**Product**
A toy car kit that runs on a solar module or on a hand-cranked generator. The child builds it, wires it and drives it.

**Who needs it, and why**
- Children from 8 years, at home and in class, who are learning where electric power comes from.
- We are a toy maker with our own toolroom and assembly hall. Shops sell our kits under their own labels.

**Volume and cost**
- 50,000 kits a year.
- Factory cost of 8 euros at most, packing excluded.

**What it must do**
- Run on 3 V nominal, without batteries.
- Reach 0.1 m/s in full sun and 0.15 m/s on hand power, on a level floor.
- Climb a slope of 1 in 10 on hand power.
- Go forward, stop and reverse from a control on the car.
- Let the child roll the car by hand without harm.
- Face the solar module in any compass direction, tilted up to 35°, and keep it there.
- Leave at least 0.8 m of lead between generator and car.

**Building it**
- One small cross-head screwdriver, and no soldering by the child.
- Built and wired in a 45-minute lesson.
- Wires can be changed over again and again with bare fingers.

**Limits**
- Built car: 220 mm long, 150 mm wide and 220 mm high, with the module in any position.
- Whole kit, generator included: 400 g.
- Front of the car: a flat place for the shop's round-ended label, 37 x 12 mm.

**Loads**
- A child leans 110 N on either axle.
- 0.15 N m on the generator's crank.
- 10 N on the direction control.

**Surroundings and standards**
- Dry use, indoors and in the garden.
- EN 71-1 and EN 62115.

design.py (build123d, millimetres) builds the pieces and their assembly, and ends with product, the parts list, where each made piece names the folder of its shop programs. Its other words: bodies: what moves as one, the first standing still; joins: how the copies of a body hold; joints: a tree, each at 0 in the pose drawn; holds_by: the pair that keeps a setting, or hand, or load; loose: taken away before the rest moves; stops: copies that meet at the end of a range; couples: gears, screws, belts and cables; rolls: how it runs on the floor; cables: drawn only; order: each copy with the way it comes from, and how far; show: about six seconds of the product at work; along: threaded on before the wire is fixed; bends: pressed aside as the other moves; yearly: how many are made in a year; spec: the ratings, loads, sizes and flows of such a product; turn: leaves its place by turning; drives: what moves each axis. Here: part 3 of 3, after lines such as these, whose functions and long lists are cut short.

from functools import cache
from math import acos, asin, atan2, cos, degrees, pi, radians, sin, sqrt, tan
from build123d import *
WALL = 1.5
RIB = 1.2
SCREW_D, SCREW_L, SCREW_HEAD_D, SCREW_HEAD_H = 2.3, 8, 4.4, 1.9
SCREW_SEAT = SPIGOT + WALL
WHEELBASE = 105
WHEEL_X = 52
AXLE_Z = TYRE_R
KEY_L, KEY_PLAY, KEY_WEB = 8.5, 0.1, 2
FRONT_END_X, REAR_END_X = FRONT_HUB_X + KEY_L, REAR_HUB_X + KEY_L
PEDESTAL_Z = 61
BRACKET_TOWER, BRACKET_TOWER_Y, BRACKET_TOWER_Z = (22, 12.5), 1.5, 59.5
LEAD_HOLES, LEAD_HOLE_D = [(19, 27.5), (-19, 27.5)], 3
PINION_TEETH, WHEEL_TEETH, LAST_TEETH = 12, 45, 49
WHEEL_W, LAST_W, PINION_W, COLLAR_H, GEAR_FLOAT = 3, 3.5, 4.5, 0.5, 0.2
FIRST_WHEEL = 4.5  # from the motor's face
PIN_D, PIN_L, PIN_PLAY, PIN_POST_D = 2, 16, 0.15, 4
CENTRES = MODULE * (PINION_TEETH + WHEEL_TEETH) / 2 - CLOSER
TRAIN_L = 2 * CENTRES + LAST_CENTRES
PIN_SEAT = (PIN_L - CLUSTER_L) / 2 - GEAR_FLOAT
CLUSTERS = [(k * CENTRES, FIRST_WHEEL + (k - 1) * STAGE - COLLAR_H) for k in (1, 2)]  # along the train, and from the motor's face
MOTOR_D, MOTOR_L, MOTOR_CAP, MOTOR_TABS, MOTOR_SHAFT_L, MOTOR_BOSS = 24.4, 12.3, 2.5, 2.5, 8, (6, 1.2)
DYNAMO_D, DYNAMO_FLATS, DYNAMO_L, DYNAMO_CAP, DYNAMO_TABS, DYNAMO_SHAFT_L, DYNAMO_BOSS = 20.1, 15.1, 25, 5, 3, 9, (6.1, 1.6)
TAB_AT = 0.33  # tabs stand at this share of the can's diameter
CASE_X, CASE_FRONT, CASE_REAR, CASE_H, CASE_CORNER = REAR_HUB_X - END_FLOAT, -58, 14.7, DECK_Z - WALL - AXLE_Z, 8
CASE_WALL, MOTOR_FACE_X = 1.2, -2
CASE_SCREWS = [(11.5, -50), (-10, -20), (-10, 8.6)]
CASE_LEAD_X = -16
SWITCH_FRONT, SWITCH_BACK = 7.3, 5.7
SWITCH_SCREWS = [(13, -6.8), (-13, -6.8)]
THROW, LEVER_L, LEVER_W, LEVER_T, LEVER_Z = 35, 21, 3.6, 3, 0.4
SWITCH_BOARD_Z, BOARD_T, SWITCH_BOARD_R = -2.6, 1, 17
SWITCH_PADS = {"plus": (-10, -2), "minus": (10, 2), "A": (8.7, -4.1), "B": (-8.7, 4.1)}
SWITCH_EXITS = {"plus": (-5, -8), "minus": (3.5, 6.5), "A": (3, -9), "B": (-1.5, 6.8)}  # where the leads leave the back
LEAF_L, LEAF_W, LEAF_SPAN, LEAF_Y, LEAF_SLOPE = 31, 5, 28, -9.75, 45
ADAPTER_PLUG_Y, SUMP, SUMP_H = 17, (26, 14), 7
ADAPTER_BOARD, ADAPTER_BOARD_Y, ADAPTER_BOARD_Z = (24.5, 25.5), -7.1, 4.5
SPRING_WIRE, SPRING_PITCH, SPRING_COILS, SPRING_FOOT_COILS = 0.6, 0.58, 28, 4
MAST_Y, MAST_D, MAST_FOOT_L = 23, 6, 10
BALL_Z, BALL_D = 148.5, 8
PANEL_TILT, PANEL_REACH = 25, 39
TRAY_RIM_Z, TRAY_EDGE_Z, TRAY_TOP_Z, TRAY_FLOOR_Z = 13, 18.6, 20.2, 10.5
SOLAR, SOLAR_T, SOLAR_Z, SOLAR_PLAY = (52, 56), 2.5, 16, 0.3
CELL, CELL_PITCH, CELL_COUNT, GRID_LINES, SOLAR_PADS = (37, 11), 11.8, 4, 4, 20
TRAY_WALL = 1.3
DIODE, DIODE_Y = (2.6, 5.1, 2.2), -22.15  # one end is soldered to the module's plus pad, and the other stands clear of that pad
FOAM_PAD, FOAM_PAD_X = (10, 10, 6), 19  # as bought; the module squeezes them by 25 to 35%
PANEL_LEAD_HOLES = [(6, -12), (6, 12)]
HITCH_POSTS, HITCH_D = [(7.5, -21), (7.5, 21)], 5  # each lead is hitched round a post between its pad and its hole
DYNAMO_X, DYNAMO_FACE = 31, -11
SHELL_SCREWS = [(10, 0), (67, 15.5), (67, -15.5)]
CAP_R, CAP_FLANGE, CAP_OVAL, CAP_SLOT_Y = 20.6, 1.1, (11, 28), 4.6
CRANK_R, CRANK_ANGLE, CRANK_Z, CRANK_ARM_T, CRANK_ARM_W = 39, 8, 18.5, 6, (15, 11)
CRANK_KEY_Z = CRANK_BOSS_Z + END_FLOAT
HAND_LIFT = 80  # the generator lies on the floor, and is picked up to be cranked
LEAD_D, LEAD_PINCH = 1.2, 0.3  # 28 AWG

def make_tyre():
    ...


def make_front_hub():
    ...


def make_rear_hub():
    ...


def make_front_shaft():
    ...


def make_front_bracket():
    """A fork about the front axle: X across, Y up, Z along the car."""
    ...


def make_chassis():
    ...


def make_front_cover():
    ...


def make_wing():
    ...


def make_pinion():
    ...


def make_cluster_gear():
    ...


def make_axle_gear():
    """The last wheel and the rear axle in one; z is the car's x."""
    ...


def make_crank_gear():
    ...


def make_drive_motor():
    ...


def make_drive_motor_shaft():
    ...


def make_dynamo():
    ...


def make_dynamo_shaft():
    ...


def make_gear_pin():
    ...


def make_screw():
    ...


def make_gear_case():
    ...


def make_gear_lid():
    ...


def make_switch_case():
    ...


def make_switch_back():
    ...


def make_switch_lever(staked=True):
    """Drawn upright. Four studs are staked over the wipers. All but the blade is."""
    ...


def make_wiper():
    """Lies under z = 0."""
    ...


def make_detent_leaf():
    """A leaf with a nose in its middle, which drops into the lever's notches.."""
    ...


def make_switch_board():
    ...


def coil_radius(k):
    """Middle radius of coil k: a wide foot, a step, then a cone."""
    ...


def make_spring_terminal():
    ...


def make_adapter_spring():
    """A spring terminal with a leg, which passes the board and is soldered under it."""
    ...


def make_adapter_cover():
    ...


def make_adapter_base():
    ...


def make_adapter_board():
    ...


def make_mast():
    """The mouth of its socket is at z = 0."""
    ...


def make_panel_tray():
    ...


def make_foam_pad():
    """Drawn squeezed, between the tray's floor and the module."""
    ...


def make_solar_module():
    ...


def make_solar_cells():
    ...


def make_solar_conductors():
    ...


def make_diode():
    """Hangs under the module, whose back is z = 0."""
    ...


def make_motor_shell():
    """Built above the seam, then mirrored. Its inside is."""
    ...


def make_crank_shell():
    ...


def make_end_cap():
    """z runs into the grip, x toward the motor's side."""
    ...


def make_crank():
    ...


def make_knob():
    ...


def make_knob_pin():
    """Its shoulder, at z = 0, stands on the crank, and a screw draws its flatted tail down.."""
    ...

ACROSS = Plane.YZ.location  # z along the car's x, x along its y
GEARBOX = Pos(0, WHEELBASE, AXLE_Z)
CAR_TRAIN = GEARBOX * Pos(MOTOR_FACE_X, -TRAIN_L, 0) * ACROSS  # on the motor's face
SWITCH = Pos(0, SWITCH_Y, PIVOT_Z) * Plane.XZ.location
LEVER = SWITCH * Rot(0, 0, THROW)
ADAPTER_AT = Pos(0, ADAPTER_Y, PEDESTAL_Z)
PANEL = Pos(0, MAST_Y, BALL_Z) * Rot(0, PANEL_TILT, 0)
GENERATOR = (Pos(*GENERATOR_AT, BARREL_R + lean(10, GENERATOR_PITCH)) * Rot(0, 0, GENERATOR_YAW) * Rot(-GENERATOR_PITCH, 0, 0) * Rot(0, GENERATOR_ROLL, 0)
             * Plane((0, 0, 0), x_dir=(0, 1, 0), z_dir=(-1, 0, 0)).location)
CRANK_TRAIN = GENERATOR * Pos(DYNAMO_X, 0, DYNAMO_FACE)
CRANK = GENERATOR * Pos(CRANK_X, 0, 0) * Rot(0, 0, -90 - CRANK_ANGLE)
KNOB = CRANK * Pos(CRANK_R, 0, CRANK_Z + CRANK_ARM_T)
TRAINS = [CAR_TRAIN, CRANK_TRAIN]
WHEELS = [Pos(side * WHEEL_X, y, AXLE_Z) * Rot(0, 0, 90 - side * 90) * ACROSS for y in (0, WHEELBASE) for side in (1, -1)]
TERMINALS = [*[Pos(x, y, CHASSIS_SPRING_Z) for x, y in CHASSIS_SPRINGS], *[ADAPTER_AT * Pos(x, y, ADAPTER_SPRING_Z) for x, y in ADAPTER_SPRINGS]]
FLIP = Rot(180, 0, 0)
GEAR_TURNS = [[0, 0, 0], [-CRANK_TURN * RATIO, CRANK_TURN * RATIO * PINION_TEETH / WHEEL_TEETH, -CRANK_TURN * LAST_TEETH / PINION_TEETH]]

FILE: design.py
def spot(place, *point):
    """A point of a placed piece, in the car's frame."""
    return [round(v, 2) for v in (place * Pos(*point)).position]


def aim(place, *way):
    """A direction of a placed piece, in the car's frame."""
    return [round(v, 5) for v in (place * Pos(*way)).position - place.position]


# ---------------------------------------------------------------- leads


def coil(start, end, radius, turns, phase=0):
    """Points of a lead that is curled round the line from start to end."""
    line = Vector(end) - Vector(start)
    frame, steps = Plane(start, z_dir=line, x_dir=line.cross(Vector(0.3, 1, 0.1))).location, round(turns * 6)
    return [spot(frame * Rot(0, 0, phase + 60 * k), radius, 0, line.length * k / steps) for k in range(steps + 1)]


def terminal(number, bearing):
    """The last two points of a lead that is clamped in a spring; it comes from bearing."""
    k = 16
    place = TERMINALS[number] * Rot(0, 0, bearing)
    return [spot(place, coil_radius(k) + out, 0, (k + 1) * SPRING_PITCH + up) for out, up in ((4.5, 0.3), (0.2, 0))]


HANK = Pos(8, 125, 60) * Rot(0, 0, 47) * Rot(0, 10, 0)
HANK_L, HANK_LOOPS = 40, 4  # unwound, the tether is a metre long


def hank(phase, shift):
    """The spare length of one tether lead: long loops, and turns round their waist."""
    half = [(-0.93, 5.5), (-0.75, 8.2), (-0.45, 6), (-0.18, 2.7), (0.18, 2.7), (0.45, 5.2), (0.75, 6.8), (0.93, 4.5), (1, 0)]
    loop = [*half, *[(-along, -out) for along, out in half]]
    points = []
    for k, (along, out) in enumerate((loop * (HANK_LOOPS + 1))[1:-14]):
        points.append(spot(HANK * Rot(phase + 180 / HANK_LOOPS * k / len(loop), 0, 0), along * (HANK_L - shift - k / len(loop)), out, 0))
    start = -6 + shift
    turns = [spot(HANK * Rot(-60 * k + phase, 0, 0), start + 0.44 * k, 5, 0) for k in range(25)]
    return [*points, *turns]


def tether(side):
    """From an input spring of the adapter, through the hank and the cap, to a tab of the dynamo."""
    up = [(8, 72, 80), (6, 84, 84), (0, 95, 78), (-8, 103, 69)] if side > 0 else [(-9, 73, 76), (-9, 84, 82.5), (-10, 94, 82), (-12, 102, 73)]
    down = [(24 + side, 135, 66), (31 + side, 145, 60), ["generator", [58, 148, 27 + side * 0.6]]]
    z, x = side * 0.65, DYNAMO_X - DYNAMO_FLATS / 2 - 1.8
    tab = DYNAMO_FACE - DYNAMO_L - DYNAMO_TABS + 1
    hitch = [spot(Pos(*SHELL_SCREWS[0]) * Rot(0, 0, 90 - 60 * k), 3.7, 0, z - 1.6 - 0.45 * k) for k in range(7)]
    inside = [(-9, CAP_SLOT_Y, z + 2), (-3, CAP_SLOT_Y, z), (3, CAP_SLOT_Y, z), *hitch, (16.5, 2.4 + side * 0.7, z - 7), (x - 0.6, side * 0.7, -13), (x, side * 0.7, -22), (x + 0.3, side * 0.8, -32),
              (x + 2.6, side * 0.9, tab + 0.9), (DYNAMO_X - 4.3, side * 3.4, tab), (DYNAMO_X - 1, side * TAB_AT * DYNAMO_D, tab)]
    return [*terminal(6 if side > 0 else 7, 90)[::-1], *up, *hank(20 if side > 0 else 42, 1.3 if side > 0 else 0), *down, *[["generator", spot(GENERATOR, *p)] for p in inside]]


def motor_lead(side):
    """From a tab of the motor, out of the gearbox and up through the deck to spring A or B."""
    x, front, tab = CASE_LEAD_X + side * 0.7, WHEELBASE + CASE_FRONT, MOTOR_FACE_X - MOTOR_L - MOTOR_TABS + 0.6
    motor = WHEELBASE - TRAIN_L
    start = [(tab, motor - TAB_AT * MOTOR_D - 1.1, AXLE_Z)] if side > 0 else [(tab, motor + TAB_AT * MOTOR_D - 1.1, AXLE_Z + 0.6), (tab - 0.3, motor, AXLE_Z + 4.4), (x - 0.2, motor - 7, AXLE_Z + 2.2)]
    hx, hy = LEAD_HOLES[0 if side > 0 else 1]
    under = [(-12, 39, 34), (2, 33, 35), (15, 28.5, 38.5)] if side > 0 else [(-17.5, 37, 34), (-18.7, 30, 37.5)]
    return [*start, (x, front + 2, AXLE_Z), (x, front - 2, AXLE_Z), *under, (hx, hy, 45), (hx, hy, 52), (hx + side, hy + 5, 58), (hx + side * 4, hy + 12, 57.5), *terminal(0 if side > 0 else 1, -90)]


def switch_lead(net, rest):
    """From a pad of the board, under its pinching rib, and out through the switch's back."""
    pad, hole = Vector(SWITCH_PADS[net]), Vector(SWITCH_EXITS[net])
    pinch = SWITCH_BOARD_Z - (LEAD_D - LEAD_PINCH) / 2
    way = [(0, SWITCH_BOARD_Z), (0.2, pinch - 0.15), (0.5, pinch), (0.8, pinch - 0.2), (1, WALL - SWITCH_BACK - 0.2), (1, -SWITCH_BACK - 2.5)]
    return [*[spot(SWITCH * Pos(pad + (hole - pad) * share), 0, 0, z) for share, z in way], *rest]


def panel_lead(side, rest):
    """From a pad of the module, or the diode on it, in a hitch round its post, through the tray's floor, and down beside the mast."""
    (x, y), post_at = PANEL_LEAD_HOLES[side > 0], HITCH_POSTS[side > 0]
    hitch = [spot(Pos(*post_at) * Rot(0, 0, side * (120 - 60 * k)), (HITCH_D + LEAD_D) / 2 + 0.15, 0, SOLAR_Z - 1 - 0.26 * k) for k in range(10)]
    if side > 0:
        start = [(0, SOLAR_PADS, SOLAR_Z - 0.1), (2.6, SOLAR_PADS + 1.6, SOLAR_Z - 0.8), hitch[0]]
    else:  # from the diode's free end
        end, z = DIODE_Y - DIODE[1] / 2, SOLAR_Z - DIODE[2] / 2
        start = [(0, end - 0.1, z), (2.6, end - 0.4, z), (6, end, z)]
    on_tray = [*start, *hitch[1:], (x + 0.5, y + side * 2.2, TRAY_FLOOR_Z + 2.6), (x, y, TRAY_FLOOR_Z + 1), (x, y, TRAY_FLOOR_Z - 4)]
    return [*[["panel", spot(PANEL, *p)] for p in on_tray], *rest]


def lead(colour, points):
    return {"d": LEAD_D, "finish": f"{colour} plastic", "through": [p if isinstance(p[0], str) else ["car", list(p)] for p in points]}


if __name__ == "__main__":
    tyre, wing, front_hub, rear_hub, screw = make_tyre(), make_wing(), make_front_hub(), make_rear_hub(), make_screw()

    pinion, cluster, pin, wiper = make_pinion(), make_cluster_gear(), make_gear_pin(), make_wiper()
    spring, adapter_spring = make_spring_terminal(), make_adapter_spring()
    shaft_ends = [FRONT_END_X, FRONT_END_X, REAR_END_X, REAR_END_X]
    assembly = Compound(children=[
        make_chassis(),  # Chassis-1
        make_front_cover(),  # Front cover-1
        *[Pos(0, WHEELBASE, 0) * Rot(0, 0, turn) * wing for turn in (0, 180)],  # Wing
        *[place * tyre for place in WHEELS],  # Tyre
        *[place * front_hub for place in WHEELS[:2]],  # Front hub
        *[place * rear_hub for place in WHEELS[2:]],  # Rear hub
        *[place * Pos(0, 0, end + KEY_WEB - WHEEL_X) * screw for place, end in zip(WHEELS, shaft_ends)],  # Wheel screw
        Pos(0, 0, AXLE_Z) * ACROSS * make_front_shaft(),  # Front shaft-1
        Pos(0, 0, AXLE_Z) * Plane.XZ.location * make_front_bracket(),  # Front bracket-1
        GEARBOX * make_gear_case(),  # Gear case-1
        GEARBOX * make_gear_lid(),  # Gear lid-1
        *[GEARBOX * Pos(x, y, -SCREW_SEAT) * FLIP * screw for x, y in CASE_SCREWS],  # Gearbox screw
        CAR_TRAIN * make_drive_motor(),  # Drive motor-1
        CAR_TRAIN * make_drive_motor_shaft(),  # Drive motor shaft-1
        *[train * Pos(0, 0, MOTOR_SHAFT_L - PINION_W) * Rot(0, 0, turns[0]) * pinion for train, turns in zip(TRAINS, GEAR_TURNS)],  # Pinion
        *[train * Pos(x, 0, z) * Rot(0, 0, turn) * cluster for train, turns in zip(TRAINS, GEAR_TURNS) for (x, z), turn in zip(CLUSTERS, turns[1:])],  # Cluster gear
        *[train * Pos(x, 0, z - GEAR_FLOAT - PIN_SEAT) * pin for train in TRAINS for x, z in CLUSTERS],  # Gear pin
        GEARBOX * ACROSS * make_axle_gear(),  # Axle gear-1
        SWITCH * make_switch_case(),  # Switch case-1
        SWITCH * make_switch_back(),  # Switch back-1
        SWITCH * Pos(0, 0, SWITCH_BOARD_Z) * make_switch_board(),  # Switch board-1
        LEVER * make_switch_lever(),  # Switch lever-1
        *[LEVER * Rot(0, 0, turn) * Pos(0, 0, LEVER_Z) * wiper for turn in (0, 180)],  # Wiper
        SWITCH * Pos(0, LEAF_Y, SWITCH_BOARD_Z + BOARD_T + 0.1) * make_detent_leaf(),  # Detent leaf-1
        *[SWITCH * Pos(x, y, SWITCH_BOARD_Z - RIB) * FLIP * screw for x, y in SWITCH_SCREWS],  # Switch screw
        ADAPTER_AT * make_adapter_cover(),  # Adapter cover-1
        ADAPTER_AT * make_adapter_base(),  # Adapter base-1
        ADAPTER_AT * Pos(0, 0, ADAPTER_BOARD_Z) * make_adapter_board(),  # Adapter board-1
        ADAPTER_AT * Pos(0, 0, -SUMP_H) * FLIP * screw,  # Adapter screw-1
        *[place * spring for place in TERMINALS[:4]],  # Spring terminal
        *[place * adapter_spring for place in TERMINALS[4:]],  # Adapter spring
        Pos(0, MAST_Y, PEDESTAL_Z) * make_mast(),  # Mast-1
        PANEL * make_panel_tray(),  # Panel tray-1
        *[PANEL * Pos(side * FOAM_PAD_X, 0, TRAY_FLOOR_Z + TRAY_WALL) * make_foam_pad() for side in (1, -1)],  # Foam pad
        PANEL * Pos(0, 0, SOLAR_Z) * make_solar_module(),  # Solar module-1
        PANEL * Pos(0, 0, SOLAR_Z) * make_solar_cells(),  # Solar cells-1
        PANEL * Pos(0, 0, SOLAR_Z) * make_solar_conductors(),  # Solar conductors-1
        PANEL * Pos(0, DIODE_Y, SOLAR_Z) * make_diode(),  # Diode-1
        GENERATOR * make_motor_shell(),  # Motor shell-1
        GENERATOR * make_crank_shell(),  # Crank shell-1
        GENERATOR * Rot(0, 90, 0) * make_end_cap(),  # End cap-1
        *[GENERATOR * Pos(x, y, SCREW_SEAT) * screw for x, y in SHELL_SCREWS],  # Generator screw
        CRANK_TRAIN * Rot(0, 0, 90) * make_dynamo(),  # Dynamo-1
        CRANK_TRAIN * make_dynamo_shaft(),  # Dynamo shaft-1
        CRANK * make_crank_gear(),  # Crank gear-1
        CRANK * make_crank(),  # Crank-1
        CRANK * Pos(0, 0, CRANK_KEY_Z + KEY_L + KEY_WEB) * screw,  # Crank screw-1
        KNOB * Pos(0, 0, GEAR_FLOAT) * make_knob(),  # Knob-1
        KNOB * make_knob_pin(),  # Knob pin-1
        KNOB * Pos(0, 0, SCREW_HEAD_H - CRANK_ARM_T) * FLIP * screw,  # Knob screw-1
    ])

ORANGE, GREEN, GREY, LIME = "#d9820f translucent plastic", "#2a9410 translucent plastic", "#74918a plastic", "#74d238 rubber"
UP, DOWN, LEFT, RIGHT, AHEAD, BEHIND = [0, 0, 1], [0, 0, -1], [1, 0, 0], [-1, 0, 0], [0, -1, 0], [0, 1, 0]
CRANK_SIDE, MOTOR_SIDE, PANEL_UP = aim(GENERATOR, 0, 0, 1), aim(GENERATOR, 0, 0, -1), aim(PANEL, 0, 0, 1)
TAPPING = {"bought": f"TAPPING {SCREW_D}x{SCREW_L}", "finish": "zinc steel"}
MOTOR = "small brushed DC motor 300, 3 V, 3500 rpm, knurled shaft"
DYNAMO = "small brushed DC motor 130, 6 V, 12500 rpm, knurled shaft"
SOLAR_MODULE = "small solar panel 2 V 0.24 W, 56 x 52 x 2.5, epoxy"


def made(name, material, finish, **more):
    return {name: {"folder": name.lower().replace(" ", "_"), "material": material, "finish": finish, **more}}


def copies(name, *numbers):
    return [f"{name}-{n}" for n in numbers]


def put(names, way=None, travel=30):
    """One step of the assembly."""
    return {"put": [names] if isinstance(names, str) else names, **({"from": way, "travel": travel} if way else {})}


def wheel_steps(hubs, first):
    """On each side a tyre is stretched over its hub, and the wheel is pushed on and screwed."""
    steps = []
    for k, way in enumerate((LEFT, RIGHT)):
        steps += [{"group": f"wheel {first + k}", "steps": [put(f"{hubs}-{k + 1}"), put(f"Tyre-{first + k}", way)]},
                  put(f"@wheel {first + k}", way, 20), put(f"Wheel screw-{first + k}", way, 50)]
    return steps


def hinge(name, on, place, moves=None, **more):
    """A hinge about the z of a place."""
    return {"name": name, "type": "hinge", "on": on, "moves": moves or name, "at": spot(place, 0, 0, 0), "axis": aim(place, 0, 0, 1), **more}


def train_joints(names, on, train):
    return [hinge(name, on, train * Pos(along, 0, FIRST_WHEEL)) for name, along in zip(names, (0, CENTRES, 2 * CENTRES))]


def train_couples(names, gears):
    """Both lists run from the slow end to the motor."""
    ratios = (LAST_TEETH / PINION_TEETH, WHEEL_TEETH / PINION_TEETH, WHEEL_TEETH / PINION_TEETH)
    return [{"follows": names[k + 1], "drive": names[k], "ratio": -ratios[k], "between": [gears[k + 1], gears[k]]} for k in range(3)]


product = {
    "name": "Solar and hand-crank toy car",
    "yearly": 50000,
    "pieces": {
        **made("Chassis", "ABS", ORANGE), **made("Front cover", "ABS", ORANGE), **made("Wing", "ABS", ORANGE),
        **made("Tyre", "TPE", LIME), **made("Front hub", "ABS", GREY), **made("Rear hub", "ABS", GREY),
        **made("Front shaft", "acetal (POM)", "white plastic"), **made("Front bracket", "ABS", GREY),
        **made("Gear case", "ABS", GREEN), **made("Gear lid", "ABS", GREEN),
        **made("Pinion", "acetal (POM)", "white plastic"), **made("Cluster gear", "acetal (POM)", "white plastic"),
        **made("Axle gear", "acetal (POM)", "white plastic"), **made("Crank gear", "acetal (POM)", "white plastic"),
        **made("Switch case", "ABS", GREEN), **made("Switch back", "ABS", GREEN), **made("Switch lever", "ABS", GREEN, set=True),
        **made("Wiper", "phosphor bronze", "bronze", flexible=True), **made("Detent leaf", "stainless spring steel 301", "stainless steel", flexible=True),
        **made("Switch board", "FR4", "green plastic"), **made("Adapter board", "FR4", "green plastic"),
        **made("Adapter cover", "ABS", GREEN), **made("Adapter base", "ABS", GREEN),
        **made("Spring terminal", "spring steel", "nickel"), **made("Adapter spring", "spring steel", "nickel"),
        **made("Mast", "PC", GREEN), **made("Panel tray", "ABS", "#4db50c translucent plastic"),
        **made("Motor shell", "ABS", GREEN), **made("Crank shell", "ABS", GREEN), **made("End cap", "ABS", GREEN),
        **made("Crank", "ABS", GREEN), **made("Knob", "ABS", GREEN), **made("Knob pin", "ABS", GREEN),
        **{f"{use} screw": TAPPING for use in ("Wheel", "Gearbox", "Switch", "Adapter", "Generator", "Crank", "Knob")},
        "Gear pin": {"bought": f"ISO2338 {PIN_D}x{PIN_L}"},
        "Foam pad": {"bought": "self-adhesive foam pad {} x {} x {}".format(*FOAM_PAD), "material": "foam", "finish": "black rubber", "grams": 0.05},
        "Drive motor": {"bought": MOTOR, "material": "steel", "finish": "zinc steel", "grams": 21.6},
        "Drive motor shaft": {"bought": MOTOR, "material": "steel", "finish": "steel", "grams": 0.24},
        "Dynamo": {"bought": DYNAMO, "material": "steel", "finish": "zinc steel", "grams": 16.6},
        "Dynamo shaft": {"bought": DYNAMO, "material": "steel", "finish": "steel", "grams": 0.27},
        "Solar module": {"bought": SOLAR_MODULE, "material": "fibreglass and epoxy", "finish": "black plastic", "grams": 11},
        "Solar cells": {"bought": SOLAR_MODULE, "material": "silicon", "finish": "#14284a plastic", "grams": 1},
        "Solar conductors": {"bought": SOLAR_MODULE, "material": "tinned copper", "finish": "tinned", "grams": 0.3},
        "Diode": {"bought": "Schottky diode SS14, 1 A 40 V, SMA case", "material": "silicon", "finish": "black plastic", "grams": 0.06},
    },
    "bodies": {
        "car": ["Chassis-1"],
        "front axle": ["Front shaft-1", *copies("Front hub", 1, 2), *copies("Tyre", 1, 2), *copies("Wheel screw", 1, 2)],
        "rear axle": ["Axle gear-1", *copies("Rear hub", 1, 2), *copies("Tyre", 3, 4), *copies("Wheel screw", 3, 4)],
        "motor rotor": ["Drive motor shaft-1", "Pinion-1"], "first gear": ["Cluster gear-1"], "second gear": ["Cluster gear-2"],
        "lever": ["Switch lever-1", *copies("Wiper", 1, 2)],
        "panel": ["Panel tray-1", *copies("Foam pad", 1, 2), "Solar module-1", "Solar cells-1", "Solar conductors-1", "Diode-1"],
        "generator": ["Motor shell-1", "Crank shell-1", "End cap-1", "Dynamo-1", *copies("Gear pin", 3, 4), *copies("Generator screw", 1, 2, 3)],
        "crank": ["Crank-1", "Crank gear-1", "Crank screw-1", "Knob pin-1", "Knob screw-1"], "knob": ["Knob-1"],
        "dynamo rotor": ["Dynamo shaft-1", "Pinion-2"], "fast gear": ["Cluster gear-3"], "slow gear": ["Cluster gear-4"],
    },
    "joins": [
        # Plugs are held by crush ribs; what carries an axle snaps in, and the rear hubs lock the gearbox through the cheeks as well
        *[[name, "Chassis-1", "press"] for name in ("Front cover-1", "Wing-1", "Wing-2", "Switch case-1", "Adapter base-1", "Mast-1", *copies("Spring terminal", 1, 2, 3, 4))],
        ["Front bracket-1", "Chassis-1", "snap"], ["Gear lid-1", "Chassis-1", "snap"],
        *[[f"Tyre-{k + 1}", name, "press"] for k, name in enumerate([*copies("Front hub", 1, 2), *copies("Rear hub", 1, 2)])],
        ["Pinion-1", "Drive motor shaft-1", "press"], ["Pinion-2", "Dynamo shaft-1", "press"],
        ["Solar cells-1", "Solar module-1", "glue"],  # the module comes with its cells potted in epoxy
        ["Diode-1", "Solar conductors-1", "solder"],
        *[[name, "Panel tray-1", "glue"] for name in copies("Foam pad", 1, 2)],
        *[[name, "Adapter board-1", "solder"] for name in copies("Adapter spring", 1, 2, 3, 4)],
        *[["Switch lever-1", name, "stake"] for name in copies("Wiper", 1, 2)],
        ["Solar module-1", "Panel tray-1", "snap"], ["Panel tray-1", "Mast-1", "snap"],
    ],
    "joints": [
        hinge("rear axle", "car", GEARBOX * ACROSS),
        hinge("front axle", "car", Pos(0, 0, AXLE_Z) * ACROSS),
        *train_joints(("motor rotor", "first gear", "second gear"), "car", CAR_TRAIN),
        hinge("lever", "car", SWITCH, range=[-2 * THROW, 0], holds_by=["Detent leaf-1", "Switch lever-1"]),
        {"name": "panel", "type": "ball", "on": "car", "moves": "panel", "at": [0, MAST_Y, BALL_Z], "axis": UP,
         "range": {"tilt": [-PANEL_REACH - PANEL_TILT, PANEL_REACH - PANEL_TILT], "lean": [-30, 30], "turn": [-180, 180]}, "holds_by": ["Panel tray-1", "Mast-1"]},
        # Nothing guides the generator: it is free on its tether, and a hand holds it while the other cranks
        {"name": "pick up", "type": "slide", "on": "car", "moves": "generator", "at": spot(GENERATOR, 0, 0, 0), "axis": UP, "range": [0, HAND_LIFT], "loose": True},
        hinge("crank", "generator", CRANK, holds_by="hand", after={"pick up": HAND_LIFT}),
        hinge("knob", "crank", KNOB),
        *train_joints(("dynamo rotor", "fast gear", "slow gear"), "generator", CRANK_TRAIN),
    ],
    "stops": [*[{"joint": "lever", "at": at, "between": ["Switch lever-1", "Switch case-1"]} for at in (-2 * THROW, 0)],
              *[{"joint": "panel.tilt", "at": at - PANEL_TILT, "between": ["Panel tray-1", "Mast-1"]} for at in (-PANEL_REACH, PANEL_REACH)]],
    "couples": [
        *train_couples(("rear axle", "second gear", "first gear", "motor rotor"), ("Axle gear-1", "Cluster gear-2", "Cluster gear-1", "Pinion-1")),
        *train_couples(("crank", "slow gear", "fast gear", "dynamo rotor"), ("Crank gear-1", "Cluster gear-4", "Cluster gear-3", "Pinion-2")),
    ],
    "bends": [["Detent leaf-1", "Switch lever-1"]],
    "rolls": {"along": AHEAD, "wheels": [["front axle", "Tyre-1"], ["front axle", "Tyre-2"], ["rear axle", "Tyre-3"], ["rear axle", "Tyre-4"]], "driven_by": "rear axle"},
    # On 3 V the motor gives 0.5 mN m at best (0.09 A) and 2.4 at stall (0.35 A); three stages pass 73% of it. A level floor asks 0.004 N m.
    # The crank gives the full speed on a level floor at 135 rpm and with the rated torque at 165, and the peak at 205 rpm with 3.7 N on the knob.
    # In full sun the module gives 200 degrees a second behind its diode, and 0.03 N m at most. The train is free to be driven back when the car is pushed
    "drives": [{"joint": "rear axle", "by": ["Drive motor-1", "Drive motor shaft-1"], "rated": 0.02, "peak": 0.1, "speed": 360}],
    # Supply: one source at a time, because the generator, cranked backward, strains the module, and at rest it would draw the module's current.
    #   Generator, 0.025 V for each rpm of the crank behind 6 ohm: 3.35 V and up to 0.23 A at 135 rpm, 5.1 V and up to 0.35 A at 205.
    #   Its polarity follows the crank, so cranking backward reverses the car: tether to adapter springs 3 (black) and 4 (red).
    #   Solar module, 2 V 0.12 A: its leads wait in the two spare chassis springs, and change places with the tether in sunshine.
    #   The diode on its plus pad, with the cathode toward the red lead, blocks what the motor gives when the car is rolled.
    #   The adapter's board links 3 to 1 and 4 to 2; from 1 and 2 a pair goes to the switch board's minus and plus.
    #   The wipers put plus and minus on A and B, either way round; the lever's middle place is the stop.
    #   From A and B a pair goes to the front chassis springs, and from these the motor's own pair (0.35 A at stall).
    # A lead's bare end is clamped between a spring's coils; it is drawn up to them
    "cables": [
        lead("black", tether(1)), lead("#c23a48", tether(-1)),
        lead("black", switch_lead("minus", [(6, 3, 77), (12, 12, 68), (16, 22, 67), (14, 31, 73), *terminal(4, -75)])),
        lead("#c23a48", switch_lead("plus", [(-6.5, 3, 66), (-10, 13, 67), (-12, 23, 70), (-10, 31, 74), *terminal(5, -100)])),
        lead("black", switch_lead("A", [(8, 2, 65), (17, 7, 63), *coil((21, 12, 57.5), (19, 38, 58), 3.6, 3, 90), (22, 44, 56), *terminal(0, -120)])),
        lead("#c23a48", switch_lead("B", [(-7, 2, 78), (-17, 7, 66), *coil((-22, 12, 58), (-20, 38, 58), 3.6, 3, 90), (-22, 44, 56), *terminal(1, -60)])),
        lead("black", motor_lead(1)), lead("#c23a48", motor_lead(-1)),
        lead("black", panel_lead(1, [(2, 35.5, 141), (0, 31, 132), (5, 29, 125), *coil((3.5, 30, 117), (4.5, 30, 90), 3.5, 4, 0), (11, 30, 83), (16, 35, 73), (19, 47, 64), (19.5, 59, 57), *terminal(2, -140)])),
        lead("#e0504c", panel_lead(-1, [(5, 13, 138), (0.5, 11, 130), *coil((-1, 12, 121), (-11, 12, 87), 3.5, 4, 0), (-13, 13, 77), (-16, 22, 67), (-19, 42, 65), (-19.5, 59, 57), *terminal(3, -40)])),
    ],
    "order": [
        {"group": "gearbox", "steps": [
            put("Gear case-1"),
            {"group": "train", "steps": [  # motor, pinned gears and axle are laid in one by one, each turned into mesh
                put(["Drive motor-1", "Drive motor shaft-1"]), put("Pinion-1", LEFT, 10), put("Cluster gear-1", LEFT, 12), put("Gear pin-1", LEFT, 20),
                put("Cluster gear-2", LEFT, 12), put("Gear pin-2", LEFT, 20), put("Axle gear-1", BEHIND, 20)]},
            put("@train", UP), put("Gear lid-1", UP), put(copies("Gearbox screw", 1, 2, 3), DOWN, 25)]},
        {"group": "front axle", "steps": [
            put("Front bracket-1"), put("Front shaft-1", LEFT, 90), *wheel_steps("Front hub", 1)]},
        {"group": "switch", "steps": [
            put("Switch case-1"), put("Detent leaf-1", BEHIND, 10),
            {"group": "lever", "steps": [put("Switch lever-1"), put(copies("Wiper", 1, 2), BEHIND, 8)]},
            put("@lever", BEHIND, 12), put("Switch board-1", BEHIND, 10), put("Switch back-1", BEHIND, 10), put(copies("Switch screw", 1, 2), BEHIND, 15)]},
        {"group": "adapter", "steps": [
            # the cover lies on its back: its collars hold the springs, and its boss the board, while the legs are soldered
            put("Adapter cover-1"), put(copies("Adapter spring", 1, 2, 3, 4), DOWN, 20), put("Adapter board-1", DOWN, 15),
            put("Adapter base-1", DOWN, 15), put("Adapter screw-1", DOWN, 15)]},
        {"group": "panel", "steps": [put("Panel tray-1"), put(copies("Foam pad", 1, 2), PANEL_UP, 15),             {"group": "module", "steps": [put(["Solar module-1", "Solar cells-1", "Solar conductors-1"]), put("Diode-1", aim(PANEL, 0, 0, -1), 10)]},
            put("@module", PANEL_UP, 10)]},
        {"group": "generator", "steps": [
            put("Motor shell-1"),
            {"group": "dynamo", "steps": [put(["Dynamo-1", "Dynamo shaft-1"]), put("Pinion-2", CRANK_SIDE, 15)]},
            put("@dynamo", CRANK_SIDE, 45), put(copies("Gear pin", 3, 4), CRANK_SIDE, 15),
            put("Cluster gear-3", CRANK_SIDE, 20), put("Cluster gear-4", CRANK_SIDE, 20), put("Crank gear-1", CRANK_SIDE, 20), put("End cap-1", CRANK_SIDE),
            put("Crank shell-1", CRANK_SIDE, 40), put(copies("Generator screw", 1, 2, 3), CRANK_SIDE, 35), put("Crank-1", CRANK_SIDE, 15), put("Crank screw-1", CRANK_SIDE, 20),
            put("Knob-1", CRANK_SIDE, 10), put("Knob pin-1", CRANK_SIDE, 35), put("Knob screw-1", MOTOR_SIDE, 15)]},
        put("Chassis-1"), put("@gearbox", DOWN), put("@front axle", DOWN, 45), *wheel_steps("Rear hub", 3),
        put("Front cover-1", UP, 40), put(copies("Wing", 1, 2), UP), put(copies("Spring terminal", 1, 2, 3, 4), UP, 20),
        put("@switch", UP, 25), put("@adapter", UP, 20), put("Mast-1", UP, 20), put("@panel", UP, 15), put("@generator", UP, 60),
    ],
    "show": [
        {"move": {"lever": -THROW, "panel.tilt": -2 * PANEL_TILT}, "seconds": 0.8},
        {"move": {"panel.tilt": 0, "panel.turn": -90}, "seconds": 0.8},
        {"move": {"panel.turn": 0, "lever": 0, "pick up": HAND_LIFT}, "seconds": 0.8},
        {"move": {"crank": 1620, "rear axle": 720}, "seconds": 2, "steady": True},
        {"move": {"lever": -2 * THROW}, "seconds": 0.5},
        {"move": {"crank": 3240, "rear axle": 0}, "seconds": 2, "steady": True},
    ],
    "spec": {"grams": 290, "volts": 3, "loads": [
        {"joint": "crank", "newton_metres": 0.15}, {"joint": "lever", "newtons": 10},
        {"on": "Chassis-1", "newtons": 110, "way": DOWN, "at": [0, BRACKET_TOWER_Y, BRACKET_TOWER_Z]}]},
}
